We keep losing jobs to people who want a compact six-axis industrial arm on a machine table, loading parts and doing light assembly. I want our own, about 600 a year. It's a mid-priced product: cost matters, but not at the expense of accuracy. It has to carry 8 kg including the gripper, with the centre of mass up to 100 mm ahead of the tool face, and take a 240 N downward push at the tool face, the payload's own weight included. Reach is 711 mm from the base axis to the wrist centre. Repeatability should be ±0.03 mm, and the arm must stay put when the power goes.

For travel, give me ±200° at the base. The shoulder needs 140° forward and 55° back from upright. The elbow needs 40° down and 170° up from level, whatever the forearm's roll. Then ±180° of forearm roll, ±120° of wrist bend and ±320° at the tool. Speeds: 280°/s at base and shoulder, 400°/s at the next three joints, 600°/s at the tool. Two people have to be able to place it, so 55 kg at most. Arms stand side by side, so no wider than 250 mm with everything straight, and no more than 300 mm behind the base axis including the cable glands.

It bolts down with four M12 on a 160 mm square. Our tools use four M4 on a 31.5 mm circle, a 5 mm pin on that circle and a 12 mm spigot. Our separate controller gives 200 V servo outputs, 2,450 W of motors in all, plus 24 V. Customers want 15 signal wires and two 4 mm air lines at the forearm, with nothing dangling outside. It works indoors, IP40.

**Design reasoning**

**What the load asks of each joint**

The worst pose is the arm stretched level. From the shoulder axis J2 to the tool face is then 691 mm, and from the elbow axis J3 it is 391 mm. I estimate that the links' own weight adds 60 N m at J2 and 15 N m at J3.

With 8 kg (78.5 N) centred 100 mm ahead of the tool face, J2 holds 78.5 × 0.791 + 60 = 122 N m. J3 holds 78.5 × 0.491 + 15 = 54 N m. The wrist bend J5, and the roll J4 with the wrist bent, hold 78.5 × 0.18 = 14 N m. The 240 N push asks 226 N m of J2, 109 N m of J3 and 19 N m of J4 and J5.

J1 is vertical and only accelerates. The payload at 0.89 m and the links make roughly 10 kg m².

**Lengths that reach and still fold**

J2 stands 100 mm ahead of J1. The upper arm is 300 mm, and the forearm is 310 mm long and set 30 mm above J3. That gives 100 + 300 + 311 = 711 mm to the wrist centre.

A forearm in line with J3 would be simpler, but its belly would hang 55 mm below the elbow axis. The offset brings that to 25 mm, so the forearm folds further into the upper arm's fork before it meets the saddle.

**Reducers without backlash**

A planetary gearbox is cheaper. One arcminute of play at J1 is 0.23 mm at the tool face, 791 mm out, against the ±0.03 mm asked. All six joints therefore get strain-wave reducers with their own crossed-roller bearings.

**Motors beside the joints**

The obvious layout puts each motor in line with its reducer. At J2 that is 57 + 124 = 181 mm, more than the 160 mm over the fork's cheeks, and it fills the axis that the cables need. So the motor lies parallel inside the casting, and a toothed belt runs outside the left cheek under a cover. The right side of the joint stays free for a hollow trunnion. J3 follows the same pattern.

A J6 motor in line with its reducer would push the tool face out by its 90 mm length. The 240 N push would then ask 240 × 0.17 = 41 N m of J5, which peaks at 39. The J6 motor sits in the forearm instead, and drives through a belt, a cross shaft in the J5 trunnion and two mitre gears. Their backlash reaches the tool divided by 50. The price is that bending J5 turns J6 slightly, which the controller must cancel.

**Torque and speed, axis by axis**

| Axis | Motor | Rated / peak | Top speed |
|---|---|---|---|
| J1 | 1000 W | 118 / 304 N m | 331°/s |
| J2 | 750 W | 153 / 395 N m | 332°/s |
| J3 | 400 W | 51 / 127 N m | 450°/s |
| J4 | 100 W | 16.6 / 50 N m | 450°/s |
| J5 | 100 W | 16.6 / 39 N m | 450°/s |
| J6 | 100 W | 9.4 / 23 N m | 720°/s |

J1's peak gives 304 / 10 = 30 rad/s², before counting the rotors. J3 is the tight one: 54 N m exceeds its rated 51, though the reducer bears a mean of 72. Holding the full payload with forearm and wrist level shortens the reducer's life. I still have to work that life out from the buyer's duty cycle, and fit a larger reducer if it falls short.

The J3 belt pulls 127 / (51 × 0.7 × 0.0382) = 93 N of the 162 N it bears. J6's motor runs at 120 rpm × 50 = 6,000 rpm, its limit, so its top speed must be trimmed while J5 moves.

Screw friction carries the torque. At J2's drive plate, eight M5 on a 105 mm circle hold 8 × 7 kN × 0.15 × 0.0525 m = 441 N m against a peak of 395.

**Forks, castings and covers**

At J2, J3 and J5 the inner link carries the reducer. A turned aluminium drive plate reaches it through one cheek and holds the input shaft on two bearings, so belt pull stays off the wave generator. The trunnion in the other cheek runs in a ball bearing that can slide 0.5 mm, so the reducer alone locates the link.

Base, shoulder, upper arm, elbow and forearm are sand castings in A356. At 600 a year patterns pay, and cores give closed hollow sections that milling from solid cannot. The general walls run from 4.5 mm in the forearm to 7 mm in the shoulder and upper arm. Castings need draft and 2.5 mm of stock on machined faces, and both seats of each fork are bored in one set-up. The small wrist housing is nearly all bores, so it is milled from 6061.

Covers are moulded ABS, 2 to 2.5 mm thick. One moulding serves both sides of the shoulder, and likewise of the upper arm and forearm. Motor plates, brackets and panels are laser-cut steel. Shafts are turned C45 with ground seats.

**Stops**

Four identical rubber pads, 72 × 20 × 8 mm, end J2 and J3 just past the software limits. The pad on the back of the upper arm acts 58 mm from J2, so peak torque gives 395 / 0.058 = 6.8 kN over 1,385 mm², about 5 MPa. Pins and steel arc plates back up the J3 pads. J1 turns more than a full circle and has no fixed stop, only threads for a block.

**Cables through the joints**

External hoses would snag within ±200° of base travel. One braided harness rises through the hollow J1 reducer, passes the J2 and J3 trunnions and leaves through the hollow J4 reducer. Acetal sleeves line J1 and J4, with clear bores of 31.5 and 16.5 mm.

Between its ties the harness has 520 mm at J1 and 420 mm at J4. Even if all the motion became twist, that is 240 / 0.52 = 462 and 200 / 0.42 = 476 degrees a metre, under the 500 I allow. J3 has only 244 mm, where the same sum gives 828. It needs 202 / 500 = 0.404 m between its ties, a longer loop that isn't drawn yet, and then a life test.

**Building and servicing**

Work goes outward from the base. The J1 drive goes in first, then the shoulder. The upper arm is lowered into its fork with reducer and bearing fitted, and trunnion and drive plate go in from outside. Elbow and wrist are built on the bench and fitted the same way. Harness and covers come last.

Slotted motor plates slide 1.5 mm each way to tighten the belts. The J4 motor is awkward to replace: one screw needs a ball-end key, and the motor must be lowered and rolled past the J3 reducer.

**Check against the brief**

- Payload: met on rated torque at J2 (122 of 153 N m), J4 and J5 (14 of 16.6). J3 exceeds its rated figure with forearm and wrist level, so reducer life, bearings included, is to be tested.
- Push of 240 N: met within peak torque (J3, the tightest, 109 of 127 N m), so only briefly. It exceeds the rated torque of J2 to J5, so I must ask how long and how often it acts.
- Reach: met, 711 mm.
- Travel: met by the joints, but J3's harness still needs its longer loop. J1 ±240° (asked ±200°), J2 158° forward and 65° back (140° and 55°), J4 ±200° (±180°), J5 ±135° (±120°), J6 ±360° (±320°). J3 has 61° down and 202° up, but 48° and 197° once the forearm is rolled (40° and 170°).
- Speeds: met, as in the table, over the 280, 400 and 600°/s asked.
- Mass: met, 49 kg of 55.
- Width: met, 224 mm of 250 over the shoulder covers.
- Depth behind the axis: met, 267 mm of 300 to the gland caps.
- Mounting and tool patterns: met, M12 holes on a 160 mm square; four M4 and a 5 mm pin hole on a 31.5 mm circle round a 12 mm recess.
- Supply: met, 200 V and 2,450 W, plus 24 V at 2.25 A.
- User lines: met, 15 wires and two air tubes, all inside.
- Repeatability: to be tested.
- Holding without power: every motor has a spring brake; to be tested.
- IP40: the hood's seam is 0.4 mm; the whole arm is to be tested.
- Cost: not costed; to be worked out for 600 a year before release.

The pads are sized for peak torque, not for a crash at full speed. After one, pads, plates and reducer need inspection. A runaway arm could also break through and strike someone. At 332°/s, or 5.79 rad/s, the 8 kg alone bring 0.5 × 8 × (0.791 × 5.79)² = 84 J to J2's stop. At the 6.8 kN it is sized for, a pad that gives all the 5 mm it stands proud takes at most 6.8 × 5 = 34 J, so this need is missed. Before release the J2 and J3 stops must be resized, and tested, to catch the arm at top speed with 8 kg. For that I have to work out the energy of links and rotors too, the travel that absorbs it, and the force that castings and reducers then bear. The model still lacks these resized stops.

design.py (build123d, millimetres) builds the pieces and their assembly, and ends with product, the parts list, where each made piece names the folder of its shop programs. Part 1 of 4:

FILE: design.py
"""Compact six-axis industrial arm: 8 kg payload, 711 mm reach, 49 kg."""
import math
from collections import namedtuple
from functools import cache

from build123d import *


# ---------------------------------------------------------------- axes
J2_AHEAD, J2_HIGH = 100, 472
UPPER_ARM, ELBOW_OFFSET, FOREARM, WRIST = 300, 30, 310, 80
TURNTABLE_Z = 252  # underside of the shoulder

# ---------------------------------------------------------------- shop sizes
DRAFT = 1.2  # degrees, on castings and mouldings
STOCK = 2.5  # left on cast faces that are machined
PRINT = 22  # how far a core reaches out of its casting
LEAD = 0.5  # lead-in chamfer
PLAY = 0.03  # taken off a spigot that slides into its bore
TIGHT = {8: 0.008, 15: 0.01, 20: 0.01}  # added to a shaft that is pressed into its bearing
PITCH = {3: 0.5, 4: 0.7, 5: 0.8, 6: 1, 8: 1.25, 12: 1}
CLEAR = {3: 3.4, 4: 4.5, 5: 5.5, 6: 6.6, 8: 9, 12: 13.5}
HEAD, KEY = {3: 5.5, 4: 7, 5: 8.5, 6: 10, 8: 13}, {3: 2.5, 4: 3, 5: 4, 6: 5, 8: 6}  # ISO 4762
BUTTON, BUTTON_KEY = {3: 5.7, 4: 7.6, 5: 9.5, 6: 10.5, 8: 14}, {3: 2, 4: 2.5, 5: 3, 6: 4, 8: 5}  # ISO 7380
UP, DOWN = (Align.CENTER, Align.CENTER, Align.MIN), (Align.CENTER, Align.CENTER, Align.MAX)

# Round features of one size in one face. kind: drill, spot (a spot face), tap, ream, mill (a recess), bore (an H7 seat); cored: the opening before.
Holes = namedtuple("Holes", "name face spots kind d depth cored", defaults=(0,))
CENTRE = [(0, 0)]


def ring(pcd, angles, start=0):
    """Spots on a bolt circle: a number of them evenly spaced, or at the angles given."""
    angles = [start + k * 360 / angles for k in range(angles)] if isinstance(angles, int) else angles
    return [(pcd / 2 * math.cos(math.radians(a)), pcd / 2 * math.sin(math.radians(a))) for a in angles]


def pairs(*spots):
    """Each spot, and its mirror image across the face's x axis."""
    return [(u, way * v) for u, v in spots for way in ((1, -1) if v else (1,))]


def level(z, way=1, x=0):
    """A face that looks up or down."""
    return Plane((x, 0, z), (1, 0, 0), (0, 0, way))


def side(y, x=0, z=0, lean=0):
    """A face that looks outward at y; its x axis leans from the piece's."""
    return Plane((x, y, z), (math.cos(math.radians(lean)), 0, math.sin(math.radians(lean))), (0, 1 if y > 0 else -1, 0))


def end(x, way=1, z=0):
    """A face that looks to the rear or the front; its x axis points up."""
    return Plane((x, 0, z), (0, 0, 1), (way, 0, 0))


# ---------------------------------------------------------------- drive units
Motor = namedtuple("Motor", "frame flange stator brake encoder pilot pcd screw shaft reach plug")
MOTOR_1000 = Motor(80, 7, 88, 30, 20, 70, 90, 5, 19, 27, (14.4, 10.2, 9))
MOTOR_750 = MOTOR_1000._replace(stator=74)
MOTOR_400 = Motor(60, 6, 68, 28, 20, 50, 70, 4, 14, 24, (10.5, 7.5, 6))
MOTOR_100 = Motor(40, 5, 50, 23, 17, 30, 46, 3, 8, 13, (10.5, 7.5, 6))
ENCODER_PLUG = (14.4, 5.1, 4.5)
TENSION = 1.5  # a motor plate slides this far each way
FLAT, SMALL_FLAT = 1, 0.5  # depth of the driving flat on a shaft, and on one under 8

# Depths run from the output face. bore: through a hollow unit; shaft: the unit's own input shaft, or the bore of its wave generator.
Reducer = namedtuple("Reducer", "od top seat body length spots screw out out_spots out_screw recess shaft bore head head_pcd head_screw", defaults=(0,) * 4)
J1_UNIT = Reducer(147, 14, 25, 115, 57.5, ring(132, 12), 5, 97, ring(72, 12), 5, 0, 44, 36, 54, 45, 4)
J2_UNIT = Reducer(138, 14, 25, 113, 57, ring(126, 12), 5, 97, ring(72, 12), 5, 48, 14)
J3_UNIT = Reducer(107, 10, 20, 86, 46, ring(97, 12), 4, 73, ring(48, 8), 5, 32, 11)
J4_UNIT = Reducer(95, 11, 19, 74, 44.5, ring(84, 12), 3, 62, ring(46, 8), 4, 0, 26, 21, 34, 27.5, 3)
J5_UNIT = Reducer(70, 5, 19, 54, 24, ring(63, 6, 30), 3, 48, ring(36, 8), 3, 24, 6)
J6_UNIT = Reducer(62, 7, 32, 46, 35, ring(55, (-35, 0, 35, 145, 180, 215)), 3, 40, ring(24, (-108, -72, -18, 18, 72, 108)), 3, 0, 10)
J6_PILOT = 28  # the boss round its input shaft, by which the J6 unit is centred
HEAD_LONG = 7  # a hollow shaft's input end, behind the unit
COLLAR_RECESS = 3  # in the link on a hollow unit, for the collar of its cable sleeve
DOWEL, DOWEL_LONG = 4, 10
J1_DOWEL, J4_DOWEL = ring(84, [15]), ring(53, [22.5])
DOWEL_SUNK, DOWEL_SLIP = 5, 0.015  # these two slide to the floor of the reducer's hole (H7/h8), which spares its bearing a press; the link shuts them in
SLOT_RUN, SLOT_DEEP = 0.5, 6  # the pilot alone centres a link: its dowel lies in a radial slot, with this much room each way


def dowel_slot(u, v):
    run = SLOT_RUN / math.hypot(u, v)
    return [(f * u, f * v, (DOWEL + PLAY) / 2) for f in (1 - run, 1 + run)]


Belt = namedtuple("Belt", "pitch width teeth driven driver")
BIG_BELT, J3_BELT = Belt(5, 12, 98, 42, 34), Belt(5, 9, 105, 48, 32)
J4_BELT, J5_BELT, J6_BELT = Belt(3, 6, 74, 42, 28), Belt(3, 6, 116, 42, 28), Belt(3, 6, 109, 28, 28)
TOOTH = {3: (0.38, 0.8, 1.3, 2), 5: (0.57, 1.1, 2.2, 3)}  # by pitch: pitch line to land and to back, groove depth and width
PULLEY_RIM = 1.5  # flange and side play, on each side of a belt


def pitch_radii(belt):
    return [n * belt.pitch / math.tau for n in (belt.driven, belt.driver)]


def centres(belt):
    """The distance between the pulleys at which the belt is taut."""
    r1, r2 = pitch_radii(belt)
    b = belt.pitch * belt.teeth - math.pi * (r1 + r2)
    return (b + math.sqrt(b * b - 8 * (r1 - r2) ** 2)) / 4


# All ball bearings are sealed and greased for life; those with both rings pressed have C3 clearance.
Bearing = namedtuple("Bearing", "bore od width")
B688, B6802, B6804, B6805 = Bearing(8, 16, 5), Bearing(15, 24, 5), Bearing(20, 32, 7), Bearing(25, 37, 7)
B6810, B6812 = Bearing(50, 65, 7), Bearing(60, 78, 10)
NIP = 0.01  # a seat is this much under its outer ring (M6)
MITRE_TEETH, MITRE_MODULE, MITRE_FACE, MITRE_BACK, MITRE_HUB, MITRE_SCREW = 20, 1, 4, 20, 16, 16
SHIM = Bearing(8.1, 10.5, 3)  # behind each mitre gear; made in steps of 0.05 about this width, and chosen for 0.05 to 0.1 of backlash

# ---------------------------------------------------------------- forks at J2, J3 and J5: half widths
HUB, CHEEK_IN, CHEEK_OUT = 62, 64, 80  # all cheeks are milled on both sides
CHEEK_RAW = 65.5  # below the milled inner face a cheek stays as cast, and stands back
WRIST_HALF, FORK_IN, FORK_OUT = 35, 37, 45
UNIT_PROUD = 1  # a reducer's output face stands this far out of its link
DrivePlate = namedtuple("DrivePlate", "unit spigot long flange thick spots screw nose grip bearing belt dowel seal clamp")
Clamp = namedtuple("Clamp", "screw long washer thick cap cap_thick")  # the end screw of an input shaft, its DIN 7349 washer, and the cap over them
J2_PLATE = DrivePlate(J2_UNIT, 92, 17, 118, 6, ring(105, 8, 22.5), 5, 28, 12, B6804, BIG_BELT, ring(105, [180]), Bearing(18, 28, 6), Clamp(6, 16, 17, 3, 20, 4))
J3_PLATE = DrivePlate(J3_UNIT, 62, 17, 86, 4, ring(75, 12, 15), 4, 28, 13, B6802, J3_BELT, ring(75, [180]), Bearing(14, 22, 4), Clamp(5, 12, 15, 2, 20, 4))
J5_PLATE = DrivePlate(J5_UNIT, 50, 9, 70, 3, ring(61, (-155, -108, -60, 60, 108, 155)), 3, 12, 7, B688, J5_BELT, [], Bearing(8, 14, 4), Clamp(3, 8, 9, 1, 12, 3))
PLATES = dict(J2=J2_PLATE, J3=J3_PLATE, J5=J5_PLATE)
PILOT_LONG, LIP = 2, 1.5
SEAL_SUNK, DRAW = 4, 0.3  # a shaft seal lies this far under the output face; a shaft ends this far inside its wave generator
FLOAT = 0.5  # a support bearing slides this far on its trunnion, so that the reducer alone locates the link
Trunnion = namedtuple("Trunnion", "bearing spigot long flange thick spots screw bore")
J2_TRUNNION = Trunnion(B6812, 65, 18, 90, 4, ring(79, 4, 45), 4, 52)
J3_TRUNNION = Trunnion(B6810, 54, 18, 80, 4, ring(69, 4, 45), 4, 43)
J5_TRUNNION = Trunnion(B6805, 28, 10, 54, 3, ring(45, (-120, -60, 60, 120)), 3, 13.5)
CROSS_BEARINGS = (23, FORK_OUT + J5_TRUNNION.thick - LIP - B688.width)  # from the wrist centre

# ---------------------------------------------------------------- end stops of J2 and J3: four like pads of 90 Shore A rubber, each glued into a milled pocket
PAD_WIDE, PAD_PROUD = 20, 5
PAD_LONG, PAD_THICK, PAD_CORNER, PAD_PLAY, PAD_WALL = 72, 8, 8, 0.3, 5
J2_STOPS, J3_STOPS = (-159, 67), (-62, 203)  # the angles at which the pads are first touched


def swung(face, axis, angle):
    """Where a face of a link lies on the link below it, with their joint at an angle."""
    return Plane(Pos(axis[0], 0, axis[1]) * Rot(0, angle, 0) * face.location)


# ---------------------------------------------------------------- cable brackets and boards
TIE_DROP, TIE_WINDOW = 12, (10, 4)
Bracket = namedtuple("Bracket", "high thick wide foot spots")  # spots: from the face of the upright; the bend's radius is the thickness
BRACKETS = dict(Short=Bracket(24, 1.5, 18, 14, pairs((-9, 5))), Long=Bracket(54, 2, 18, 14, pairs((-9, 5))), Tall=Bracket(120, 3, 22, 22, pairs((-15, 5))))


def bracket_spots(u, v, turn, size="Short"):
    """The two screws of a cable bracket whose upright stands at u, v."""
    return [tuple((Pos(u, v) * Rot(0, 0, turn) * Pos(*s)).position)[:2] for s in BRACKETS[size].spots]


BOARD_THICK, STANDOFF, STUD = 1.6, 6, 5
GYRO_BOARD, BASE_BOARD, CELL_BOARD = (40, 28), (84, 42), (64, 34)
GYRO_SPOTS, BASE_BOARD_SPOTS, CELL_SPOTS = [(-16, 0), (16, 0)], pairs((-37, 16), (37, 16)), [(-28, 0), (28, 0)]
CELL_HOLDER, CELL_HOLDER_PEGS = (0, 5), 17
# The nets of the sockets, from pin 1 on.
AXES = range(1, 7)
ENCODER_LINES, GYRO_LINES, CELL_LINES = ["+5V", "GND", "SD{}A", "SD{}B", "SCREEN", "BACKUP"], ["+5V", "GND", "GYRO_A", "GYRO_B", "SCREEN"], ["BACKUP", "GND"]
ENCODER_PINS = [[line.format(k) for k in axes for line in ENCODER_LINES] for axes in (AXES[:3], AXES[3:])]
SIGNAL_PINS = ["+24V_SIGNAL", "GND", *(f"SD{k}{line}" for k in AXES for line in "AB"), *GYRO_LINES[2:], "", "", ""]  # 20 ways: this 24 V plug is too long for every other socket
BRAKE_PINS = [net for k in AXES for net in (f"FUSED{k}", f"BRAKE{k}")] + ["LAMP", "0V"]
RELEASE_PINS = ["+24V_IN", "0V", *(f"RELEASE{k}" for k in AXES), "LAMP", ""]


def moved(spots, du, dv):
    return [(u + du, v + dv) for u, v in spots]


# ---------------------------------------------------------------- base, from the floor on the J1 axis
FOOT, FOOT_HIGH, FOOT_BOLTS, FOOT_PAD = 196, 20, 160, 32
SEAT_RUN = 13  # the milled seats of the mounting bolts are flat this far round each hole, for ISO 7089 washers M12
SEAT_Y = FOOT_BOLTS / 2 - SEAT_RUN
DATUM_X, DATUM_HALF, DATUM_HIGH = -99.5, 50, 17  # the milled edge on the front of the foot
FOOT_CORNER = Plane((*ring(1.35 * FOOT, [-45])[0], 8), z_dir=(1, -1, 0))
EARTH_BOLT_HOLE = Holes("earth bolt", FOOT_CORNER, CENTRE, "tap", 5, 8.5)  # for the strap to the stand
COLUMN_LOW_R, COLUMN_R, COLUMN_HIGH, BASE_WALL = 87, 90, 248, 6
BOX_HALF, BOX_REAR, BOX_LOW, BOX_HIGH, BOX_STEP, BOX_RIM = 86, 218, 5, 234, 117, 9
RELIEF_BLEND, SIDE_PAD_BLEND, COLUMN_BEVEL = 10, 3, 2
RELIEF_Y, RELIEF_X, RELIEF_Z = 64, (80, 121), (90, 128)  # room for the rear bolts: at its floor, at the box's side
SIDE_PLATE_AT, SIDE_PLATE_SPAN, SIDE_PLATE_R, SIDE_PAD_Y = (9, 150), 80, 11, 93
J1_FACE = TURNTABLE_Z + 3
J1_SEAT, J1_DECK = J1_FACE - J1_UNIT.seat, 18
J1_MOTOR_X, J1_LEDGE, LEDGE_THICK, LEDGE_Y, LEDGE_X = centres(BIG_BELT), 160, 11, 44, (137, 194)
FLOOR_RECESS, FLOOR_RECESS_D, FLOOR_WINDOW = 7, 166, 142
TOP_WINDOW, REAR_WINDOW, WINDOW_HALF = (132, 203), (19, 214), 68
PANEL, GASKET, SQUEEZED, LOCK_WASHER = 2, 1.5, 1.2, 0.5
REAR_PANEL, FLOOR_PANEL = 3, 4
J1_PLATE_SPOTS = pairs((0, 52), (32, 52))  # from the motor's axis
# The board tray stands on the J1 motor plate, right under the top plate; from the motor's axis
TRAY_SPOTS, TRAY_POST, BRAKE_BOARD_X, ENCODER_BOARD_X = pairs((-11, 50), (44, 50)), 25, -15, 29
TRAY_X, TRAY_HALF, TRAY_TIE = (-54, 51), 62, (-42, 56)
TOP_SPOTS, REAR_SPOTS = pairs((128, 74), (204, 74)), pairs((16, 75), (118, 75), (218, 75))
FLOOR_SPOTS, FOOT_SPOTS = ring(153, 4, 45), pairs((-FOOT_BOLTS / 2, FOOT_BOLTS / 2), (FOOT_BOLTS / 2, FOOT_BOLTS / 2))
GLAND_SPOTS, AIR_SPOTS, PORT_SPOTS, DSUB_SPOT = [(107, -46), (68, -46)], [(31, 56), (31, 36)], pairs((203, 45)), (168, 30)
CELL_SPOT, SCREEN_SPOTS = (108, 6), [(142, -52), (36, -52)]
BASE_BRACKET, INLET_BRACKET, EARTH_SPOT = (0, 35, 90), (56, -7.5, 90), (54, 30)  # on the bottom plate
DSUB_SCREWS, DSUB_SHELL, JACK_POST, UNC_4 = 33.3, (27.5, 10.7), 5, 2.84  # D-sub shell A, 15 pins, IEC 60807-3
DSUB_CUT, DSUB_CORNER = (28.8, 11.4), 2.5  # its panel cut-out, which takes the rear shell
DSUB_PINS, DSUB_BACK = [((k - 3.5) * 2.74, 1.42) for k in range(8)] + [((k - 3) * 2.74, -1.42) for k in range(7)], 4
GLAND, BULKHEAD, UNION_STEM, AIR_TUBE, CABLE_D = 25, 12, 10, 4, 14
# At each joint's zero a 4 mm pin passes through two reamed holes, this far from the axis. A cover hides each
J1_ZERO, J2_ZERO, J3_ZERO, J4_ZERO, J5_ZERO = [(83, 0)], [(0, -56)], [(0, -48)], [(-43, 32)], [(33, 0)]
BASE_HOLES = [
    Holes("reducer recess", level(COLUMN_HIGH), CENTRE, "mill", J1_UNIT.od + 3, COLUMN_HIGH - J1_SEAT, J1_UNIT.body - 6),
    Holes("reducer seat", level(J1_SEAT), CENTRE, "bore", J1_UNIT.body, J1_DECK + 1, J1_UNIT.body - 6),
    Holes("reducer screws", level(J1_SEAT), J1_UNIT.spots, "tap", 5, 11),
    Holes("motor plate screws", level(J1_LEDGE, x=J1_MOTOR_X), J1_PLATE_SPOTS, "tap", 5, 14),
    Holes("top plate screws", level(BOX_HIGH), TOP_SPOTS, "tap", 4, 11),
    Holes("zero pin", level(COLUMN_HIGH), J1_ZERO, "ream", DOWEL, 6),
    Holes("stop block screws", level(COLUMN_HIGH), ring(210, (-10, 10)), "tap", 8, 12),  # under the lug's path, for a user who narrows J1's range
    Holes("bottom plate recess", level(0, -1), CENTRE, "mill", FLOOR_RECESS_D, FLOOR_RECESS, FLOOR_WINDOW - 2),
    Holes("bottom plate screws", level(FLOOR_RECESS, -1), FLOOR_SPOTS, "tap", 4, 11),
    Holes("mounting holes", level(0, -1), FOOT_SPOTS, "drill", CLEAR[12], FOOT_HIGH + 5),
    Holes("mounting dowels", level(0, -1), pairs((-50, 86)), "ream", 8, 10),
    Holes("connector plate screws", end(BOX_REAR), REAR_SPOTS, "tap", 4, 14),
    Holes("left plate screws", side(-SIDE_PAD_Y, *SIDE_PLATE_AT), ring(SIDE_PLATE_SPAN, 2), "tap", 8, 12),
    Holes("right plate screws", side(SIDE_PAD_Y, *SIDE_PLATE_AT), ring(SIDE_PLATE_SPAN, 2), "tap", 8, 12),
]

# ---------------------------------------------------------------- shoulder, from its underside on the J1 axis
J2_ON_SHOULDER, SHOULDER_LEAN = (-J2_AHEAD, J2_HIGH - TURNTABLE_Z), -55
SHOULDER_R, SHOULDER_SPAN, WAIST, WAIST_R = 76, 148, 62, 90
SHOULDER_OUTLINE = [(0, 0, SHOULDER_R), (SHOULDER_SPAN / 2, -WAIST - WAIST_R, -WAIST_R), (SHOULDER_SPAN, 0, SHOULDER_R), (SHOULDER_SPAN / 2, WAIST + WAIST_R, -WAIST_R)]
SHOULDER_COVER_SPOTS, SHOULDER_COVER_DEEP = pairs((0, 68), (SHOULDER_SPAN, 68)), 32
SHOULDER_HALF, SHOULDER_WALL, SHOULDER_FLOOR, DECK, DECK_X, SHOULDER_REAR, SHOULDER_KNEE = 68, 7, 15, 146, (-55, 38), 70, 110
LEDGE_FRONT, LEDGE_Z = -95, (96, 106)  # this ledge ties the cheeks together under the forward stop of J2
J1_WAY, J1_SPOT_FACE = 50, 84
HOOD_HALF, HOOD_LOW, HOOD_X, STOP_LUG = 54, 23, (1.5, 96), 106
# Below the hood's sill only the lug stands out of the skirt, by 12: a stop block up to 17 high meets nothing else.
SKIRT, SKIRT_HALF, SKIRT_HIGH, SKIRT_BLEND, SILL_LOW = [(0, 0, COLUMN_R), (14, 0, 80)], 78, 90, 18, 15
HOOD_ROOF = [(-20, 155), (18, 175), (113, 91)]
HOOD_HEEL, HOOD_KNEE, HOOD_CREST = (71, HOOD_LOW), (66, 109), (24, 160)  # the line of the hood's rim, from the sill up the shoulder's back and past the deck
HOOD_GAP, HOOD_SEAT_Y, HOOD_SEAT_WIDE, SILL_SEAT_X = 0.4, 50, 8, 80  # the rim stands just off a milled seat, which keeps the seam to IP40
ANVIL_X, ANVIL_HALF, ANVIL_FOOT, ANVIL_HIGH, ANVIL_SPOTS = (-53, 1), 60, 5, 22, pairs((-46, 26), (-46, 48))
HOOD_SPOTS, NICHE_SPOTS, NICHE_X, NICHE_Z = pairs((28, 46)), pairs((80, 44)), 71.5, 76
NICHE_HOLES = Holes("hood screws", level(NICHE_Z), NICHE_SPOTS, "tap", 4, 15)
USER_X, USER_Y, USER_Z, USER_RECESS = 65, 57, (37, 48), 57  # threads for the user's cable clamps, in a recess beside the hood
COVER_WALL, THIN_WALL, COVER_EDGE = 2.5, 2, 12
J2_PLATE_SPOTS = pairs((-52, 42), (48, 22))  # from the motor's axis
FLANGE_ROOM, HEAD_ROOM = 9, 12.6  # depths of the motor window; it is milled round the motor's screws, which slide with the plate
SHOULDER_LEFT, SHOULDER_RIGHT = (side(y, *J2_ON_SHOULDER, SHOULDER_LEAN) for y in (-CHEEK_OUT, CHEEK_OUT))
SHOULDER_BRACKET, SHOULDER_GYRO, SHOULDER_BOND = (76, 9, -90), (76, -40), (76, 42)  # on the right cheek
J1_BRACKET = (7, -48, 180)  # on the right cheek, above J1
J1_SLOT = level(J1_FACE - TURNTABLE_Z + SLOT_DEEP, -1), dowel_slot(J1_DOWEL[0][0], -J1_DOWEL[0][1])  # its floor and its outline
SHOULDER_HOLES = [
    Holes("J1 pilot", level(0, -1), CENTRE, "bore", J1_UNIT.out, J1_FACE - TURNTABLE_Z, J1_WAY - 6),
    Holes("sleeve collar", level(J1_FACE - TURNTABLE_Z, -1), CENTRE, "mill", J1_WAY + 7, COLLAR_RECESS, J1_WAY - 6),
    Holes("sleeve seat", level(J1_FACE - TURNTABLE_Z + COLLAR_RECESS, -1), CENTRE, "bore", J1_WAY, SHOULDER_FLOOR + 1 - COLLAR_RECESS, J1_WAY - 6),
    Holes("J1 screws", level(J1_FACE - TURNTABLE_Z, -1), J1_UNIT.out_spots, "drill", CLEAR[5], SHOULDER_FLOOR + 1),
    Holes("hood screws", level(DECK), HOOD_SPOTS, "tap", 4, 12),
    Holes("anvil screws", level(DECK), ANVIL_SPOTS, "tap", 5, 14),
    Holes("J1 zero pin", level(0, -1), J1_ZERO, "ream", DOWEL, HOOD_LOW),
    Holes("J2 zero pin", side(CHEEK_OUT, *J2_ON_SHOULDER), J2_ZERO, "ream", DOWEL, 17),
    Holes("earth screw", SHOULDER_RIGHT, [SHOULDER_BOND], "tap", 4, 10),
    Holes("drive plate seat", SHOULDER_LEFT, CENTRE, "bore", J2_PLATE.spigot, 17 + STOCK, J2_PLATE.spigot - 7),
    Holes("drive plate screws", SHOULDER_LEFT, J2_PLATE.spots, "tap", 5, 18),
    Holes("drive plate dowel", SHOULDER_LEFT, J2_PLATE.dowel, "ream", DOWEL, 6),
    Holes("motor plate screws", SHOULDER_LEFT, moved(J2_PLATE_SPOTS, centres(BIG_BELT), 0), "tap", 5, 18),
    Holes("room for the motor screws", SHOULDER_LEFT.offset(STOCK - FLANGE_ROOM), moved(ring(MOTOR_750.pcd, 4, 45), centres(BIG_BELT), 0), "mill",
          HEAD[MOTOR_750.screw] + 2 * TENSION + 0.5, HEAD_ROOM - FLANGE_ROOM + STOCK),
    Holes("left cover screws", SHOULDER_LEFT, SHOULDER_COVER_SPOTS, "tap", 4, 9),
    Holes("trunnion seat", SHOULDER_RIGHT, CENTRE, "bore", J2_TRUNNION.spigot, 17 + STOCK, J2_TRUNNION.spigot - 7),
    Holes("trunnion screws", SHOULDER_RIGHT, J2_TRUNNION.spots, "tap", 4, 10),
    Holes("right cover screws", SHOULDER_RIGHT, SHOULDER_COVER_SPOTS, "tap", 4, 9),
    Holes("bracket and gyro screws", SHOULDER_RIGHT, bracket_spots(*SHOULDER_BRACKET) + moved(GYRO_SPOTS, *SHOULDER_GYRO), "tap", 3, 8),
    Holes("J1 bracket screws", side(CHEEK_OUT), bracket_spots(*J1_BRACKET), "tap", 3, 8),
    *(Holes("user threads", side(y * USER_Y), [(USER_X, -y * z) for z in USER_Z], "tap", 4, 9) for y in (-1, 1)),
]

# ---------------------------------------------------------------- upper arm, from J2
ARM_LEAN, ARM_OUTLINE = -81.5, [(0, 0, 59), (156, 0, 61)]
ARM_COVER_SPOTS, ARM_COVER_DEEP = pairs((0, 51.5), (146, 53.5)), 30
BARREL_R, ARM_WALL = 76, 7
BEARING_WALL, BEARING_BOSS = 14, 94  # the barrel's right wall, which keeps its thickness this far across behind the support bearing
# Sections of the neck: height, front, rear, half width, corner radius.
NECK = [(4, -70, 72, 58, 8), (26, -69, 77, 58, 11), (46, -61, 79, 58, 16), (66, -50, 81, 58, 22), (86, -44, 82, 62, 25),
        (106, -42, 84, 70, 22), (126, -41, 86, 75, 16), (146, -35, 81, 76, 12)]
# The saddle between the cheeks, from front to rear: it carries both pads of J3, and clears the unrolled forearm while they give
SADDLE, SADDLE_BLEND = [(-59, 125), (-25, 189), (9, 195), (52, 177), (96, 125)], 10
CHEEK_FACE_R = 84  # the milled inner faces reach this far from J3
J3_PLATE_SPOTS = pairs((-41, 18), (40, 12))  # from the motor's axis
STOP_Z, STOP_X, EYE_X, EYE_Y = 58, 82, 67, 57
ARM_LEFT, ARM_RIGHT = (side(y, 0, UPPER_ARM, ARM_LEAN) for y in (-CHEEK_OUT, CHEEK_OUT))
ARM_BRACKET, ARM_GYRO, ARM_BOND = (104, 10, -90), (76, -34), (92, 40)  # on the right cheek
ARC_R = 66  # the arc plates on the elbow back up the pads of J3
STOP_PIN, STOP_PIN_LONG, STOP_PIN_Y, STOP_PIN_ANGLE = 8, 20, 59, -89  # only a crash, 2 degrees into a pad, brings their ends to a pin in each cheek
INLET_Y, INLET_ANGLE = -31, 255  # the grease inlet of J2
GREASE_INLET = Holes("grease inlet", Plane(Rot(0, 90 - INLET_ANGLE, 0) * Pos(0, INLET_Y, BARREL_R)), CENTRE, "tap", 6, 22)
J2_BRACKET, J3_BRACKET = (-7, -36, 0), (20, 0, -90)  # on the backs of the reducers
J2_SEAT = HUB + UNIT_PROUD - J2_UNIT.seat
ARM_HOLES = [
    Holes("reducer recess", side(-HUB), CENTRE, "mill", J2_UNIT.od + 2, HUB - J2_SEAT, J2_UNIT.body - 7),
    Holes("reducer seat", side(-J2_SEAT), CENTRE, "bore", J2_UNIT.body, 15, J2_UNIT.body - 7),
    Holes("reducer screws", side(-J2_SEAT), J2_UNIT.spots, "tap", 5, 16),
    Holes("bearing seat", side(HUB), CENTRE, "bore", B6812.od - NIP, B6812.width, B6812.od - 12),
    Holes("bearing shoulder", side(HUB - B6812.width), CENTRE, "mill", B6812.od - 5, 6, B6812.od - 12),
    Holes("drive plate seat", ARM_LEFT, CENTRE, "bore", J3_PLATE.spigot, 17 + STOCK, J3_PLATE.spigot - 7),
    Holes("drive plate screws", ARM_LEFT, J3_PLATE.spots, "tap", 4, 10),
    Holes("drive plate dowel", ARM_LEFT, J3_PLATE.dowel, "ream", DOWEL, 7),
    Holes("motor plate screws", ARM_LEFT, moved(J3_PLATE_SPOTS, centres(J3_BELT), 0), "tap", 4, 10),
    Holes("left cover screws", ARM_LEFT, ARM_COVER_SPOTS, "tap", 4, 9),
    Holes("trunnion seat", ARM_RIGHT, CENTRE, "bore", J3_TRUNNION.spigot, 17 + STOCK, J3_TRUNNION.spigot - 7),
    Holes("trunnion screws", ARM_RIGHT, J3_TRUNNION.spots, "tap", 4, 10),
    Holes("right cover screws", ARM_RIGHT, ARM_COVER_SPOTS, "tap", 4, 9),
    Holes("bracket and gyro screws", ARM_RIGHT, bracket_spots(*ARM_BRACKET) + moved(GYRO_SPOTS, *ARM_GYRO), "tap", 3, 8),
    Holes("earth screw", ARM_RIGHT, [ARM_BOND], "tap", 4, 10),
    Holes("J2 zero pin", side(HUB), J2_ZERO, "ream", DOWEL, 6),
    Holes("J3 zero pin", side(CHEEK_OUT, 0, UPPER_ARM), J3_ZERO, "ream", DOWEL, 17),
    *(Holes("stop pin", side(y * CHEEK_OUT, 0, UPPER_ARM, STOP_PIN_ANGLE), [(ARC_R, 0)], "ream", STOP_PIN - 2 * NIP, 17) for y in (-1, 1)),
    *(Holes("lifting eye face", side(y * (EYE_Y + 3)), [(EYE_X, -y * STOP_Z)], "mill", 18, 3) for y in (-1, 1)),
    Holes("left lifting eye", side(-EYE_Y), [(EYE_X, STOP_Z)], "tap", 6, 12),
    Holes("right lifting eye", side(EYE_Y), [(EYE_X, -STOP_Z)], "tap", 6, 12),
]

# ---------------------------------------------------------------- elbow, from J3
ELBOW_FRONT, ELBOW_REAR, ELBOW_TOP, ELBOW_CHIN, ELBOW_LOW, ELBOW_HALF, ELBOW_WALL = -97, 54, 88, -33, -63, 57, 5
ELBOW_BEVEL, ELBOW_R, ELBOW_DRUM, ELBOW_HUB_R = (20, 27), 75, 60, 58
LAND_X, LAND_HALF = 59, 25  # behind the hubs the rear face steps back round the J3 reducer
CROWN = [(101, 30, 40), (76, 60, 6)]  # the back of the elbow, turned about J3: radius, half width, blend
TOP_PAD_X, TOP_PAD_HALF, TOP_PAD_Z, LAMP_X, LAMP_STEM = (-46, 32), 22, 90, 18, 18
TOP_PAD_SPOTS, TOP_BOSS, TOP_BOSS_DEEP = pairs((-38, 14), (-6, 14)), 12, 15  # the user's threads end blind in bosses under the roof
ARC_WIDE, ARC_TRACK, ARC_ANGLES, ARC_Y, ARC_THICK = 13, 20, (125, 138, 198), 58, 5
ARC_ENDS = ARC_ANGLES[0], ARC_ANGLES[-1]
SUNK_HEAD, ARC_SCREW = 9, 12  # ISO 10642 M4
ELBOW_COVER_SPOTS = pairs((62, 40), (-40, 50))
FOREARM_REAR = 211
J4_FACE = FOREARM_REAR - 3 - FOREARM
J4_SEAT, J3_SEAT = J4_FACE + J4_UNIT.seat, HUB + UNIT_PROUD - J3_UNIT.seat
J4_LEDGE, J4_LEAN, J4_PLATE_SPOTS = -40, 7, pairs((-9, 27))  # the J4 motor hangs aside of the J3 reducer
J4_POSTS = Plane(end(J4_LEDGE, z=ELBOW_OFFSET).location * Rot(0, 0, J4_LEAN) * Pos(-centres(J4_BELT), 0))
FEED_RIB_WIDE, FEED_RIB_RISE, FEED_RIB_LONG = 14, 14, 22  # through these ribs the J4 reducer's ring feeds the motor posts as they freeze
ELBOW_BOND = (10, -45)
POST_HOLES = Holes("motor plate screws", J4_POSTS, J4_PLATE_SPOTS, "tap", 4, 9)
ELBOW_HOLES = [
    Holes("J3 reducer recess", side(-HUB), CENTRE, "mill", J3_UNIT.od + 1, HUB - J3_SEAT, J3_UNIT.body - 7),
    Holes("J3 reducer seat", side(-J3_SEAT), CENTRE, "bore", J3_UNIT.body, 11, J3_UNIT.body - 7),
    Holes("J3 reducer screws", side(-J3_SEAT), J3_UNIT.spots, "tap", 4, 13),
    Holes("bearing seat", side(HUB), CENTRE, "bore", B6810.od - NIP, B6810.width, B6810.od - 11),
    Holes("bearing shoulder", side(HUB - B6810.width), CENTRE, "mill", B6810.od - 4, 6, B6810.od - 11),
    Holes("J4 reducer recess", end(ELBOW_FRONT, -1, ELBOW_OFFSET), CENTRE, "mill", J4_UNIT.od + 2, J4_SEAT - ELBOW_FRONT, J4_UNIT.body - 6),
    Holes("J4 reducer seat", end(J4_SEAT, -1, ELBOW_OFFSET), CENTRE, "bore", J4_UNIT.body, 10, J4_UNIT.body - 6),
    Holes("J4 reducer screws", end(J4_SEAT, -1, ELBOW_OFFSET), J4_UNIT.spots, "tap", 3, 10),
    Holes("motor posts", J4_POSTS.offset(3), J4_PLATE_SPOTS, "spot", 13, 3),
    Holes("cover screws", end(ELBOW_REAR), ELBOW_COVER_SPOTS, "tap", 3, 9),
    Holes("left arc screws", side(-ARC_Y), ring(2 * ARC_R, ARC_ANGLES), "tap", 4, 9),
    Holes("right arc screws", side(ARC_Y), ring(2 * ARC_R, [-a for a in ARC_ANGLES]), "tap", 4, 9),
    Holes("earth screw", end(LAND_X), [ELBOW_BOND], "tap", 4, 10),
    Holes("J3 zero pin", side(HUB), J3_ZERO, "ream", DOWEL, 6),
    Holes("J4 zero pin", end(ELBOW_FRONT, -1, ELBOW_OFFSET), [(u, -v) for u, v in J4_ZERO], "ream", DOWEL, 6),
    Holes("lamp thread", level(TOP_PAD_Z, x=LAMP_X), CENTRE, "tap", 12, 10),
    Holes("user threads", level(TOP_PAD_Z), TOP_PAD_SPOTS, "tap", 4, 9),
]

# ---------------------------------------------------------------- forearm and wrist, from the wrist centre
FORK_R, ROOT_HALF, RAMP_X, FORK_DEEP, FOREARM_WALL, FOREARM_FLOOR = 48, 54, (92, 118), 86, 4.5, 200
FORK_MILLED = 76  # the inner faces are milled this far
FOREARM_COVER_SPOTS = pairs((-42.5, 0), (0, 42.5), (83, 42.5), (203, 48))
FOREARM_COVER_DEEP, BULGE_X, BULGE_DEEP, BULGE_HALF, COVER_REAR = 17, 110, 23, 34, 209
BULGE_CORNER = 26  # clears the upper fork at the end of J3
SCOOP_FLOOR = 6
SCOOP = [(SCOOP_FLOOR, 94, 14), (8, 78, 11.5), (12, 62, 10), (17.5, 46, 9), (28, 24, 8)]  # its sections: height, front, lower edge
STEP_SLOPE = math.tan(math.radians(20))  # the cover's step leans back so that a cutter reaches its port
PORT_WIDE, PORT_SPAN, PORT_DEEP, PORT_SPOT, PORT_CAP = 8, 20, 3.5, (7, 27), (2, 5)  # an oblong user port; its cap's lap and height
PORT_FACE = Plane(Plane((BULGE_X, 0, SCOOP_FLOOR), (STEP_SLOPE, 0, 1), (-1, 0, STEP_SLOPE)).location * Pos(*PORT_SPOT))
PORT = [(*spot, PORT_WIDE / 2) for spot in pairs((0, PORT_SPAN / 2))]
WRIST_MOTOR_Z, WRIST_MOTOR_X, WRIST_PLATE_SPOTS = 21, 119.5, [(-30, 0), (32, 13), (32, -13)]
J4_WAY, DRIVER_WAY = 28, 58
AIR_X, AIR_Y, AIR_PAD, AIR_STEM = 148, 12, 55, 12
DSUB_TILT, DSUB_AT, WEDGE_HALF = 30, (181, 61), 25
DSUB_FACE = Plane((DSUB_AT[0], 0, DSUB_AT[1]), (0, 1, 0), (-math.cos(math.radians(DSUB_TILT)), 0, math.sin(math.radians(DSUB_TILT))))
FOREARM_LEFT, FOREARM_RIGHT = side(-FORK_OUT), side(FORK_OUT)
FOREARM_BRACKET, FOREARM_BOND = (185, 6, -90), (188, 30)
FLARE_LONG, FLARE_Z = 24, -61  # the root flares down to the elbow's chin
J4_SLOT = end(FOREARM + J4_FACE - SLOT_DEEP), dowel_slot(-J4_DOWEL[0][0], J4_DOWEL[0][1])  # its floor and its outline


def wrist_lean(belt):
    """The slope of a wrist belt, from the wrist centre to its motor."""
    return -math.degrees(math.asin(WRIST_MOTOR_Z / centres(belt)))


FOREARM_HOLES = [
    Holes("J4 pilot", end(FOREARM_REAR), CENTRE, "bore", J4_UNIT.out, 3, J4_WAY - 6),
    Holes("sleeve collar", end(FOREARM_REAR - 3), CENTRE, "mill", J4_WAY + 7, COLLAR_RECESS, J4_WAY - 6),
    Holes("sleeve seat", end(FOREARM_REAR - 3 - COLLAR_RECESS), CENTRE, "bore", J4_WAY, 9, J4_WAY - 6),
    Holes("J4 screws", end(FOREARM_REAR - 3), J4_UNIT.out_spots, "drill", CLEAR[4], 12),
    Holes("drive plate seat", FOREARM_LEFT, CENTRE, "bore", J5_PLATE.spigot, 9 + STOCK, J5_PLATE.spigot - 7),
    Holes("drive plate screws", side(-FORK_OUT, lean=wrist_lean(J5_BELT)), J5_PLATE.spots, "tap", 3, 12),
    Holes("trunnion seat", FOREARM_RIGHT, CENTRE, "bore", J5_TRUNNION.spigot, 9 + STOCK, J5_TRUNNION.spigot - 7),
    Holes("trunnion screws", FOREARM_RIGHT, J5_TRUNNION.spots, "tap", 3, 12),
    *(Holes("motor plate screws", face, moved(WRIST_PLATE_SPOTS, WRIST_MOTOR_X, -WRIST_MOTOR_Z), "tap", 3, 9) for face in (FOREARM_LEFT, FOREARM_RIGHT)),
    *(Holes("cover screws", face, FOREARM_COVER_SPOTS, "tap", 3, 12) for face in (FOREARM_LEFT, FOREARM_RIGHT)),
    Holes("bracket screws", FOREARM_RIGHT, bracket_spots(*FOREARM_BRACKET), "tap", 3, 9),
    Holes("earth screw", FOREARM_RIGHT, [FOREARM_BOND], "tap", 4, 10),
    Holes("J4 zero pin", end(FOREARM_REAR), J4_ZERO, "ream", DOWEL, 11),
    Holes("J5 zero pin", FOREARM_RIGHT, J5_ZERO, "ream", DOWEL, 9),
    Holes("air fitting faces", level(AIR_PAD + 3, x=AIR_X), pairs((0, AIR_Y)), "mill", 20, 3),
    Holes("air fitting threads", level(AIR_PAD, x=AIR_X), pairs((0, AIR_Y)), "tap", 8, 9),
    Holes("socket screws", DSUB_FACE, ring(DSUB_SCREWS, 2), "tap", 3, 6),
]
WRIST_FRONT, WRIST_TALL, GEAR_ROOM = 39, 45, 26
GREASE_X, GREASE_SPOTS, GREASE_PLATE = -26, pairs((-7, 8), (7, 8)), (22, 24)
NOSE_D, NOSE_LONG, NOSE_BORE, NOSE_FLOOR = 66, 40, 63, 10.5
MARK_ANGLES = (-90, -40)
J6_FACE, J5_SEAT = WRIST_FRONT + J6_UNIT.seat, WRIST_HALF + UNIT_PROUD - J5_UNIT.seat
WRIST_HOLES = [
    Holes("J5 reducer recess", side(-WRIST_HALF), CENTRE, "mill", J5_UNIT.od + 1, WRIST_HALF - J5_SEAT),
    Holes("J5 reducer seat", side(-J5_SEAT), CENTRE, "bore", J5_UNIT.body, 5.5),
    Holes("J5 reducer screws", side(-J5_SEAT), J5_UNIT.spots, "tap", 3, 7),
    Holes("bearing seat", side(WRIST_HALF), CENTRE, "bore", B6805.od - NIP, B6805.width),
    Holes("bearing shoulder", side(WRIST_HALF - B6805.width), CENTRE, "mill", B6805.od - 3, 30),
    Holes("J6 reducer seat", end(-WRIST_FRONT, -1), CENTRE, "bore", J6_PILOT, 3.5),
    Holes("gear room", end(3.5 - WRIST_FRONT, -1), CENTRE, "mill", GEAR_ROOM, 48),
    Holes("J6 reducer screws", end(-WRIST_FRONT, -1), J6_UNIT.spots, "tap", 3, 6),
    Holes("J5 zero pin", side(WRIST_HALF), J5_ZERO, "ream", DOWEL, 6),
    Holes("J6 zero mark", end(-WRIST_FRONT, -1), ring(NOSE_D + 8, MARK_ANGLES[1:]), "drill", 2.5, 1.5),  # in line with a mark on the flange
    Holes("grease port", level(-WRIST_TALL, -1, GREASE_X + 2), CENTRE, "drill", 7, 34),
    Holes("grease plate screws", level(-WRIST_TALL, -1, GREASE_X), GREASE_SPOTS, "tap", 3, 7),
]
TOOL_HOLES = [
    Holes("tool threads", level(0), ring(31.5, 4, 45), "tap", 4, 5),
    Holes("tool pin", level(0), ring(31.5, [180]), "ream", 5, 4.5),
    Holes("centre thread", level(-2.5), CENTRE, "tap", 4, 8),
    Holes("screw holes", level(0), J6_UNIT.out_spots, "drill", CLEAR[3], 11),
    Holes("screw heads", level(0), J6_UNIT.out_spots, "spot", 6, 3.5),
]
TOOL_RECESS = (12, 2.5)
RIM_HOLES = [Holes("zero marks", Plane((x, y, -5.5), z_dir=(x, y, 0)), CENTRE, "drill", 3.5, 3) for x, y in ring(NOSE_D, MARK_ANGLES)]
# The faces of the stop pads. The one on the back of the upper arm meets the anvil; the others meet the arm's neck, the forearm's belly and the elbow's top
J2_REAR_PAD = end(STOP_X + PAD_PROUD, z=STOP_Z)
J2_FRONT_PAD = swung(end(-43.6, z=92).rotated((0, 7, 0)), J2_ON_SHOULDER, J2_STOPS[0])
J3_FRONT_PAD = swung(level(ELBOW_OFFSET - ROOT_HALF - 1, x=-128), (0, UPPER_ARM), J3_STOPS[0])
J3_REAR_PAD = swung(level(ELBOW_TOP, -1, x=-66), (0, UPPER_ARM), J3_STOPS[1])
ARM_PADS = J2_REAR_PAD, J3_FRONT_PAD, J3_REAR_PAD
# Hollow pulleys (unit, belt, length) and cable sleeves (unit, seat, seat's length, length)
J1_PULLEY, J4_PULLEY = (J1_UNIT, BIG_BELT, 19), (J4_UNIT, J4_BELT, 9)
J1_SLEEVE, J4_SLEEVE = (J1_UNIT, J1_WAY, 12, 102), (J4_UNIT, J4_WAY, 8, 75)


# ================================================================ modelling helpers
def rounded(*corners):
    """The rounds (x, y, radius) that blend the corners (x, y, radius) of an anticlockwise polygon; a hollow one has a negative radius."""
    rounds = []
    for before, (x, y, r), after in zip(corners[-1:] + corners[:-1], corners, corners[1:] + corners[:1]):
        a, b = (Vector(p[0] - x, p[1] - y).normalized() for p in (before, after))
        turn = b.cross(a).Z
        centre = Vector(x, y) + (a + b) * (r / abs(turn))
        rounds.append((centre.X, centre.Y, math.copysign(r, turn)))
    return rounds


def oblong(x0, x1, y0, y1, r):
    return rounded((x0, y0, r), (x1, y0, r), (x1, y1, r), (x0, y1, r))


def contour(rounds, inset=0):
    """For each round: where the outline meets it, its middle, where it leaves it, and its radius."""
    rounds = [(x, y, r - inset) for x, y, r in rounds]
    normals = [math.atan2(b[1] - a[1], b[0] - a[0]) - math.acos((a[2] - b[2]) / math.dist(a[:2], b[:2])) for a, b in zip(rounds, rounds[1:] + rounds[:1])]
    arcs = []
    for (x, y, r), first, last in zip(rounds, normals[-1:] + normals[:-1], normals):
        turn = (last - first) % math.tau - (math.tau if r < 0 else 0)
        arcs.append((*((x + r * math.cos(first + turn * f), y + r * math.sin(first + turn * f)) for f in (0, 0.5, 1)), r))
    return arcs

def outline(rounds, inset=0):
    """A sketch of rounds joined by their tangents."""
    with BuildSketch() as sketch:
        if len(rounds) == 1:
            with Locations(rounds[0][:2]):
                Circle(rounds[0][2] - inset)
        else:
            arcs = contour(rounds, inset)
            with BuildLine():
                for arc, following in zip(arcs, arcs[1:] + arcs[:1]):
                    ThreePointArc(*arc[:3])
                    Line(arc[2], following[0])
            make_face()
    return sketch.sketch


def prism(face, rounds, height, edge=0, inset=0, draft=DRAFT):
    """An outline raised from a face with draft, its far edge rounded."""
    with BuildPart() as part:
        extrude(outline(rounds, inset), amount=height, dir=(0, 0, 1), taper=draft)
        if edge:
            fillet(part.faces().sort_by(Axis.Z)[-1].edges(), edge)
    return part.part.moved(face.location)


def slab(rounds, left, right=None, edge=0, inset=0, on=Plane.XZ):
    """A side outline drawn out to both sides of the parting plane y = 0."""
    parting = Plane((on.origin.X, 0, on.origin.Z), on.x_dir, (0, -1, 0))
    with BuildPart() as part:
        add(prism(parting, rounds, right or left, edge, inset).mirror(Plane.XZ))
        add(prism(parting, rounds, left, edge, inset))
    return part.part


def rod(face, d, start, stop, edge=0):
    """A round bar along a face's normal."""
    with BuildPart() as part:
        with BuildSketch(face.offset(start)):
            Circle(d / 2)
        extrude(amount=stop - start)
        if edge:
            fillet(part.edges().filter_by(GeomType.CIRCLE), edge)
    return part.part


def turned(profile):
    """A profile of (radius, height) turned about z."""
    with BuildPart() as part:
        with BuildSketch(Plane.XZ):
            Polygon(*profile, align=None)
        revolve(axis=Axis.Z)
    return part.part


def hole_profile(holes):
    """Half the section of one hole: a thread has its tap drill below it, a seat its lead-in."""
    r, low = holes.d / 2, -holes.depth
    if holes.kind == "tap":
        core, deeper = r - PITCH[holes.d] / 2, low - 2.5 * PITCH[holes.d]
        return [(0, deeper), (core, deeper), (core, low), (r, low), (r, 0), (0, 0)]
    if holes.kind == "ream":
        return [(0, low - 1), (r - 0.1, low - 1), (r - 0.1, low), (r, low), (r, 0), (0, 0)]
    return [(0, low), (r, low), *([(r, -LEAD), (r + LEAD, 0)] if holes.kind == "bore" else [(r, 0)]), (0, 0)]


def cutters(holes):
    """The metal that one row of a hole table takes away."""
    cutter = turned(hole_profile(holes))
    return [cutter.moved(holes.face.location * Pos(*spot)) for spot in holes.spots]


def above(face, x0, x1, y0, y1, high=STOCK + 3):
    """The stock that is milled off a face."""
    with BuildPart() as part:
        with BuildSketch(face):
            Polygon((x0, y0), (x1, y0), (x1, y1), (x0, y1), align=None)
        extrude(amount=high)
    return part.part


def opening(face, d, deep):
    """The core of a bore that is machined to d: from deep below the face out to its print."""
    return prism(face.offset(-deep), [(0, 0, d / 2 - STOCK)], deep + PRINT)


def wells(spots, screw, floor, high, wall=0):
    """The wells in which a cover's screws sit or, with a wall, the bosses round them."""
    r = screw + 0.5 + wall
    low = floor - wall - 5 * bool(wall)
    well = turned([(0, low), (r, low), (r + (high - low) * math.tan(math.radians(0.7)), high), (0, high)])
    return [well.moved(Pos(*spot)) for spot in spots]


def screw_holes(spots, screw, high):
    return cutters(Holes("", level(high), spots, "drill", CLEAR[screw], high))


# ================================================================ castings: all are parted at y = 0
PAD_RIM = oblong(-PAD_WIDE / 2, PAD_WIDE / 2, -PAD_LONG / 2, PAD_LONG / 2, PAD_CORNER)


def pad_boss(face, deep):
    half = PAD_WIDE / 2 + PAD_WALL
    return slab(oblong(-half, half, PAD_PROUD, PAD_PROUD + deep, 3), PAD_LONG / 2 + PAD_WALL, edge=1.5, on=face)


def pad_pocket(face):
    return prism(face.offset(-PAD_THICK), PAD_RIM, PAD_THICK, inset=-PAD_PLAY, draft=0)


def bolt_relief(inset=0):
    """The hollow in the left side of the box, over the rear mounting bolt."""
    with BuildPart() as part:
        for f in (0, 1.5):
            x, z = (a + (b - a) * f + inset * k for (a, b), k in ((RELIEF_X, 0.3), (RELIEF_Z, 0.3)))
            with BuildSketch(Plane.XZ.offset(RELIEF_Y - inset + (BOX_HALF - RELIEF_Y) * f)):
                add(outline(oblong(0, x, -20, z, 6)))
        loft(ruled=True)
    return part.part


@cache
def base_shape():
    with BuildPart() as part:
        rear, top, rim = BOX_REAR + STOCK + 1, BOX_HIGH + STOCK + 1, COLUMN_HIGH + STOCK + 1
        add(slab(rounded((22, BOX_LOW - 1, 4), (rear, BOX_LOW - 1, 6), (rear, top, 6), (BOX_STEP, top, 2), (BOX_STEP, rim, 6), (22, rim, 6)), BOX_HALF, edge=2))
        with BuildPart(mode=Mode.INTERSECT) as sides:  # the bolt reliefs, blended at floor and rim
            with Locations((10, 0, -10)):
                Box(2 * FOOT, 2 * BOX_HALF, 2 * FOOT, align=(Align.MIN, Align.CENTER, Align.MIN))
            add([bolt_relief(), bolt_relief().mirror(Plane.XZ)], mode=Mode.SUBTRACT)
            fillet([edge for edge in sides.edges(Select.LAST).filter_by(Plane.XZ) if edge.center().X > 20 and edge.center().Z > 0], RELIEF_BLEND)
        add(turned([(0, 0), (COLUMN_LOW_R + 5, 0), (COLUMN_LOW_R + 5, FOOT_HIGH - 3), (COLUMN_LOW_R + 1.5, FOOT_HIGH + 1), (COLUMN_LOW_R, FOOT_HIGH + 6),
                    (COLUMN_R, 170), (COLUMN_R, COLUMN_HIGH - 2 * COLUMN_BEVEL), (COLUMN_R - 2 * COLUMN_BEVEL, rim + 0.5), (0, rim + 0.5)]))
        with BuildPart() as foot:
            add(slab(oblong(-FOOT / 2 - 1, FOOT / 2 + 1, -STOCK - 1, FOOT_HIGH, 4), FOOT / 2, edge=1.5))
            Box(FOOT * 1.35, FOOT * 1.35, 4 * FOOT_HIGH, rotation=(0, 0, 45), mode=Mode.INTERSECT)
        for x in (-FOOT_BOLTS / 2, FOOT_BOLTS / 2):  # pads under the mounting bolts
            add(slab(oblong(x - FOOT_PAD / 2, x + FOOT_PAD / 2, 8, FOOT_HIGH + 4, 3), FOOT_BOLTS / 2 + SEAT_RUN))
        add(slab(oblong(DATUM_X - STOCK - 1, -COLUMN_R, -STOCK - 1, DATUM_HIGH, 3), DATUM_HALF))
        x, z = SIDE_PLATE_AT
        for y in (-1, 1):  # pads under the side plates
            add(prism(side(y * 70, x, z), [(*spot, SIDE_PLATE_R + 5) for spot in ring(SIDE_PLATE_SPAN, 2)], SIDE_PAD_Y + STOCK - 70, edge=2, draft=9))
            fillet(part.edges(Select.NEW), SIDE_PAD_BLEND)
        add(slab(oblong(-FOOT, 2 * FOOT, -FOOT_HIGH, rim - 0.2, 5), FOOT), mode=Mode.INTERSECT)  # draft on the top
    return part.part


@cache
def base_room():
    """The hollow of the base with its windows."""
    floor, inner = FLOOR_RECESS + BOX_RIM, BOX_HALF - BASE_WALL
    with BuildPart() as part:
        add(slab(rounded((30, BOX_LOW + BASE_WALL, 6), (BOX_REAR - BOX_RIM, BOX_LOW + BASE_WALL, 6), (BOX_REAR - BOX_RIM, BOX_HIGH - 7, 6),
                         (BOX_STEP - 8, BOX_HIGH - 7, 6), (BOX_STEP - 8, COLUMN_HIGH - 7, 6), (50, COLUMN_HIGH - 7, 6), (50, J1_SEAT - J1_DECK - 2, 6), (30, J1_SEAT - J1_DECK - 2, 6)), inner, edge=3))
        add(rod(Plane.XY, J1_UNIT.od + 16, J1_SEAT - J1_DECK - 0.5, TURNTABLE_Z, edge=3), mode=Mode.SUBTRACT)  # ring under the reducer
        add([bolt_relief(BASE_WALL), bolt_relief(BASE_WALL).mirror(Plane.XZ)], mode=Mode.SUBTRACT)
        add(rod(Plane.XY, 2 * COLUMN_R, 0, floor), mode=Mode.SUBTRACT)
        for y in (-1, 1):  # ledges for the motor plate
            add(prism(Plane((0, y * (inner + 1), 0), (1, 0, 0), (0, -y, 0)), oblong(*LEDGE_X, *sorted((y * (J1_LEDGE - LEDGE_THICK), y * (J1_LEDGE + STOCK))), 3), inner + 1 - LEDGE_Y, edge=2), mode=Mode.SUBTRACT)
        add(rod(Plane.XY, 2 * (COLUMN_LOW_R - BASE_WALL + 1), floor, J1_SEAT - J1_DECK, edge=3))
        add(slab(oblong(J1_UNIT.od / 2, BOX_STEP, J1_SEAT, COLUMN_HIGH, 3), 28, edge=2), mode=Mode.SUBTRACT)  # boss for a stop block
        for x, y in FOOT_SPOTS[2:]:  # the wall is thicker behind the seats of the rear bolts
            add(rod(Plane((x + SEAT_RUN, math.copysign(SEAT_Y + 4, y), 0)), 24, 0, FOOT_HIGH + 18, edge=5), mode=Mode.SUBTRACT)
        add(rod(Plane.XY, FLOOR_WINDOW, -PRINT, floor + 5))
        add(rod(Plane.XY, J1_UNIT.body - 2 * STOCK, floor + 5, COLUMN_HIGH))
        add(rod(Plane.XY, J1_UNIT.od + 3 - 2 * STOCK, J1_SEAT + STOCK, COLUMN_HIGH + PRINT, edge=3))
        add(slab(oblong(*TOP_WINDOW, BOX_HIGH - 25, BOX_HIGH + PRINT, 8), WINDOW_HALF, edge=5))
        add(slab(oblong(BOX_REAR - 21, BOX_REAR + PRINT, *REAR_WINDOW, 8), WINDOW_HALF, edge=5))
    return part.part


def make_base():
    with BuildPart() as part:
        add(base_shape())
        add(base_room(), mode=Mode.SUBTRACT)
        split(bisect_by=level(0))
        split(bisect_by=level(COLUMN_HIGH), keep=Keep.BOTTOM)
        split(bisect_by=end(BOX_REAR), keep=Keep.BOTTOM)
        split(bisect_by=end(DATUM_X))
        add(above(level(BOX_HIGH), BOX_STEP + 1, BOX_REAR + 5, -FOOT, FOOT, high=20), mode=Mode.SUBTRACT)
        for y in (-1, 1):
            add(above(side(y * SIDE_PAD_Y, *SIDE_PLATE_AT), -60, 60, -20, 20), mode=Mode.SUBTRACT)
            for x in (-FOOT_BOLTS / 2, FOOT_BOLTS / 2):
                add(prism(side(y * SEAT_Y, x, FOOT_HIGH + 5), [(u, 0, 5) for u in (-SEAT_RUN, SEAT_RUN)], 40, draft=0), mode=Mode.SUBTRACT)
            add(prism(level(J1_LEDGE), oblong(TOP_WINDOW[0] + 3, TOP_WINDOW[1] - 3, *sorted((y * 20, y * (WINDOW_HALF - 2))), 8), 5, draft=0), mode=Mode.SUBTRACT)
        for holes in BASE_HOLES + [EARTH_BOLT_HOLE]:
            add(cutters(holes), mode=Mode.SUBTRACT)
    return part.part


HOOD_WAY = rounded((*HOOD_HEEL, 6), (220, HOOD_LOW, 1), (220, HOOD_CREST[1], 1), (*HOOD_CREST, 1), (*HOOD_KNEE, 10))  # all that lies behind the hood's rim


def shoulder_plan(inset=0):
    """Round like the column below it, and drawn out a little under the hood."""
    return prism(level(-10), SKIRT, 2 * DECK, inset=inset, draft=0)


def shoulder_trunk(inset=0):
    """The body between the cheeks, seen from the side."""
    top, low = DECK + STOCK - inset / 2, SHOULDER_FLOOR - 2 - inset if inset else 3
    return slab(rounded((-COLUMN_R - 8, low, 14), (SHOULDER_REAR + 4, low, 14), (SHOULDER_REAR, SHOULDER_KNEE, 20), (DECK_X[1] - 2, top, 14),
                        (DECK_X[0], top, 14), (-COLUMN_R - 8, 92, 20)), SHOULDER_HALF - inset, edge=5 if inset else 2, inset=inset)


def user_recesses(wall=0):
    """The recess on each side of the hood or, with a wall, the metal behind it, which takes the threads."""
    recess = prism(side(2 * wall - USER_Y), oblong(USER_RECESS, 2 * HOOD_X[1], HOOD_LOW - 3, DECK, 5), HOOD_HALF, inset=-wall, draft=-2)
    return [recess, recess.mirror(Plane.XZ)]


@cache
def shoulder_shape():
    with BuildPart() as part:
        add(slab(oblong(-STOP_LUG, STOP_LUG, -STOCK - 1.3, HOOD_LOW - 1, 5), FOOT / 2))  # turntable
        add([slab(oblong(-STOP_LUG, USER_RECESS + 6, 0, SKIRT_HIGH, 5), FOOT / 2), shoulder_trunk()])
        add(shoulder_plan(), mode=Mode.INTERSECT)
        with BuildSketch(Plane.YZ):  # the skirt blends in under the cheeks
            add(outline(rounded((SKIRT_HALF, SILL_LOW, SKIRT_BLEND), (FOOT, -4 * SILL_LOW, 1), (FOOT, DECK, 1), (SKIRT_HALF, DECK, 1))))
            mirror(about=Plane.YZ)
        extrude(amount=COLUMN_R, both=True, mode=Mode.SUBTRACT)
        add(user_recesses(), mode=Mode.SUBTRACT)
        add(slab(rounded((-STOP_LUG, -STOCK, 4), (-80, -STOCK, 4), (-80, 62, 4), (-STOP_LUG, 20, 8)), 13, edge=3))  # lug for the J1 range stop
        add([slab(oblong(LEDGE_FRONT, DECK_X[0], *LEDGE_Z, 3), CHEEK_RAW + 2), pad_boss(J2_FRONT_PAD, 22)])
        with BuildPart():  # sill under the hood
            add(slab(oblong(40, HOOD_X[1] + 1, SILL_LOW, HOOD_LOW + STOCK, 2.5), HOOD_HALF + 4))
            add(prism(level(-10), oblong(20, HOOD_X[1] + 2, -HOOD_HALF - 2, HOOD_HALF + 2, 22), 50, draft=0), mode=Mode.INTERSECT)
        add(slab(oblong(SHOULDER_REAR - 4, NICHE_SPOTS[0][0] + 7, NICHE_Z - 12, NICHE_Z + STOCK, 3), HOOD_HALF - 4.5, edge=1.5))  # lugs for the hood
        with BuildPart():  # cheeks, with stock on both sides above the deck
            for face in (SHOULDER_LEFT, SHOULDER_RIGHT):
                add(prism(face.offset(CHEEK_IN - STOCK - CHEEK_OUT), SHOULDER_OUTLINE, CHEEK_OUT - CHEEK_IN + 2 * STOCK, inset=-0.35))
            with BuildSketch(Plane.XZ):
                (front, rear), edge = DECK_X, DECK + STOCK
                Polygon((-FOOT, 0), (FOOT, 0), (FOOT, edge), (rear, edge), (rear - 10, edge - 5), (front + 10, edge - 5), (front, edge), (-FOOT, edge), align=None)
            extrude(amount=CHEEK_RAW, both=True, mode=Mode.SUBTRACT)
    return part.part


@cache
def shoulder_room():
    """The hollow of the shoulder with its windows."""
    u, half = centres(BIG_BELT), MOTOR_750.frame / 2
    with BuildPart() as part:
        add(shoulder_trunk(SHOULDER_WALL))
        add(shoulder_plan(SHOULDER_WALL), mode=Mode.INTERSECT)
        add(user_recesses(SHOULDER_WALL), mode=Mode.SUBTRACT)
        add(rod(Plane.XY, J1_SPOT_FACE - 1, 0, SHOULDER_FLOOR + 2), mode=Mode.SUBTRACT)
        add(rod(Plane.XY, J1_WAY - 2 * STOCK, -PRINT, 30))
        for deep, corner in ((FLANGE_ROOM, 8), (HEAD_ROOM, 26)):  # motor window: for the flange, and for its screws' heads
            add(prism(SHOULDER_LEFT.offset(-deep), oblong(u - half - 4, u + half + 3, -half - 3, half + 3, corner), deep + PRINT))
        add(slab([(u + a, b, r) for a, b, r in motor_outline(MOTOR_750)], CHEEK_OUT - 5, 50, inset=-4, on=SHOULDER_LEFT))
        add(prism(side(CHEEK_OUT - 30), rounded((-52, -132, 16), (20, -132, 16), (20, -80, 10), (11.5, -66, 10), (11.5, -33, 5), (-30, -33, 12), (-52, -50, 12)), 30 + PRINT))  # cable window
        add(rod(Plane.XY, J1_SPOT_FACE - 2, DECK - 25, DECK + PRINT))  # way for the driver to the J1 screws
        add(slab(oblong(SHOULDER_REAR - 20, SHOULDER_REAR + PRINT, 42, SHOULDER_KNEE - 12, 10), 36, edge=8))  # hand hole
    return part.part


@cache
def shoulder_eyes():
    return [opening(SHOULDER_LEFT, J2_PLATE.spigot, 20), opening(SHOULDER_RIGHT, J2_TRUNNION.spigot, 20)]
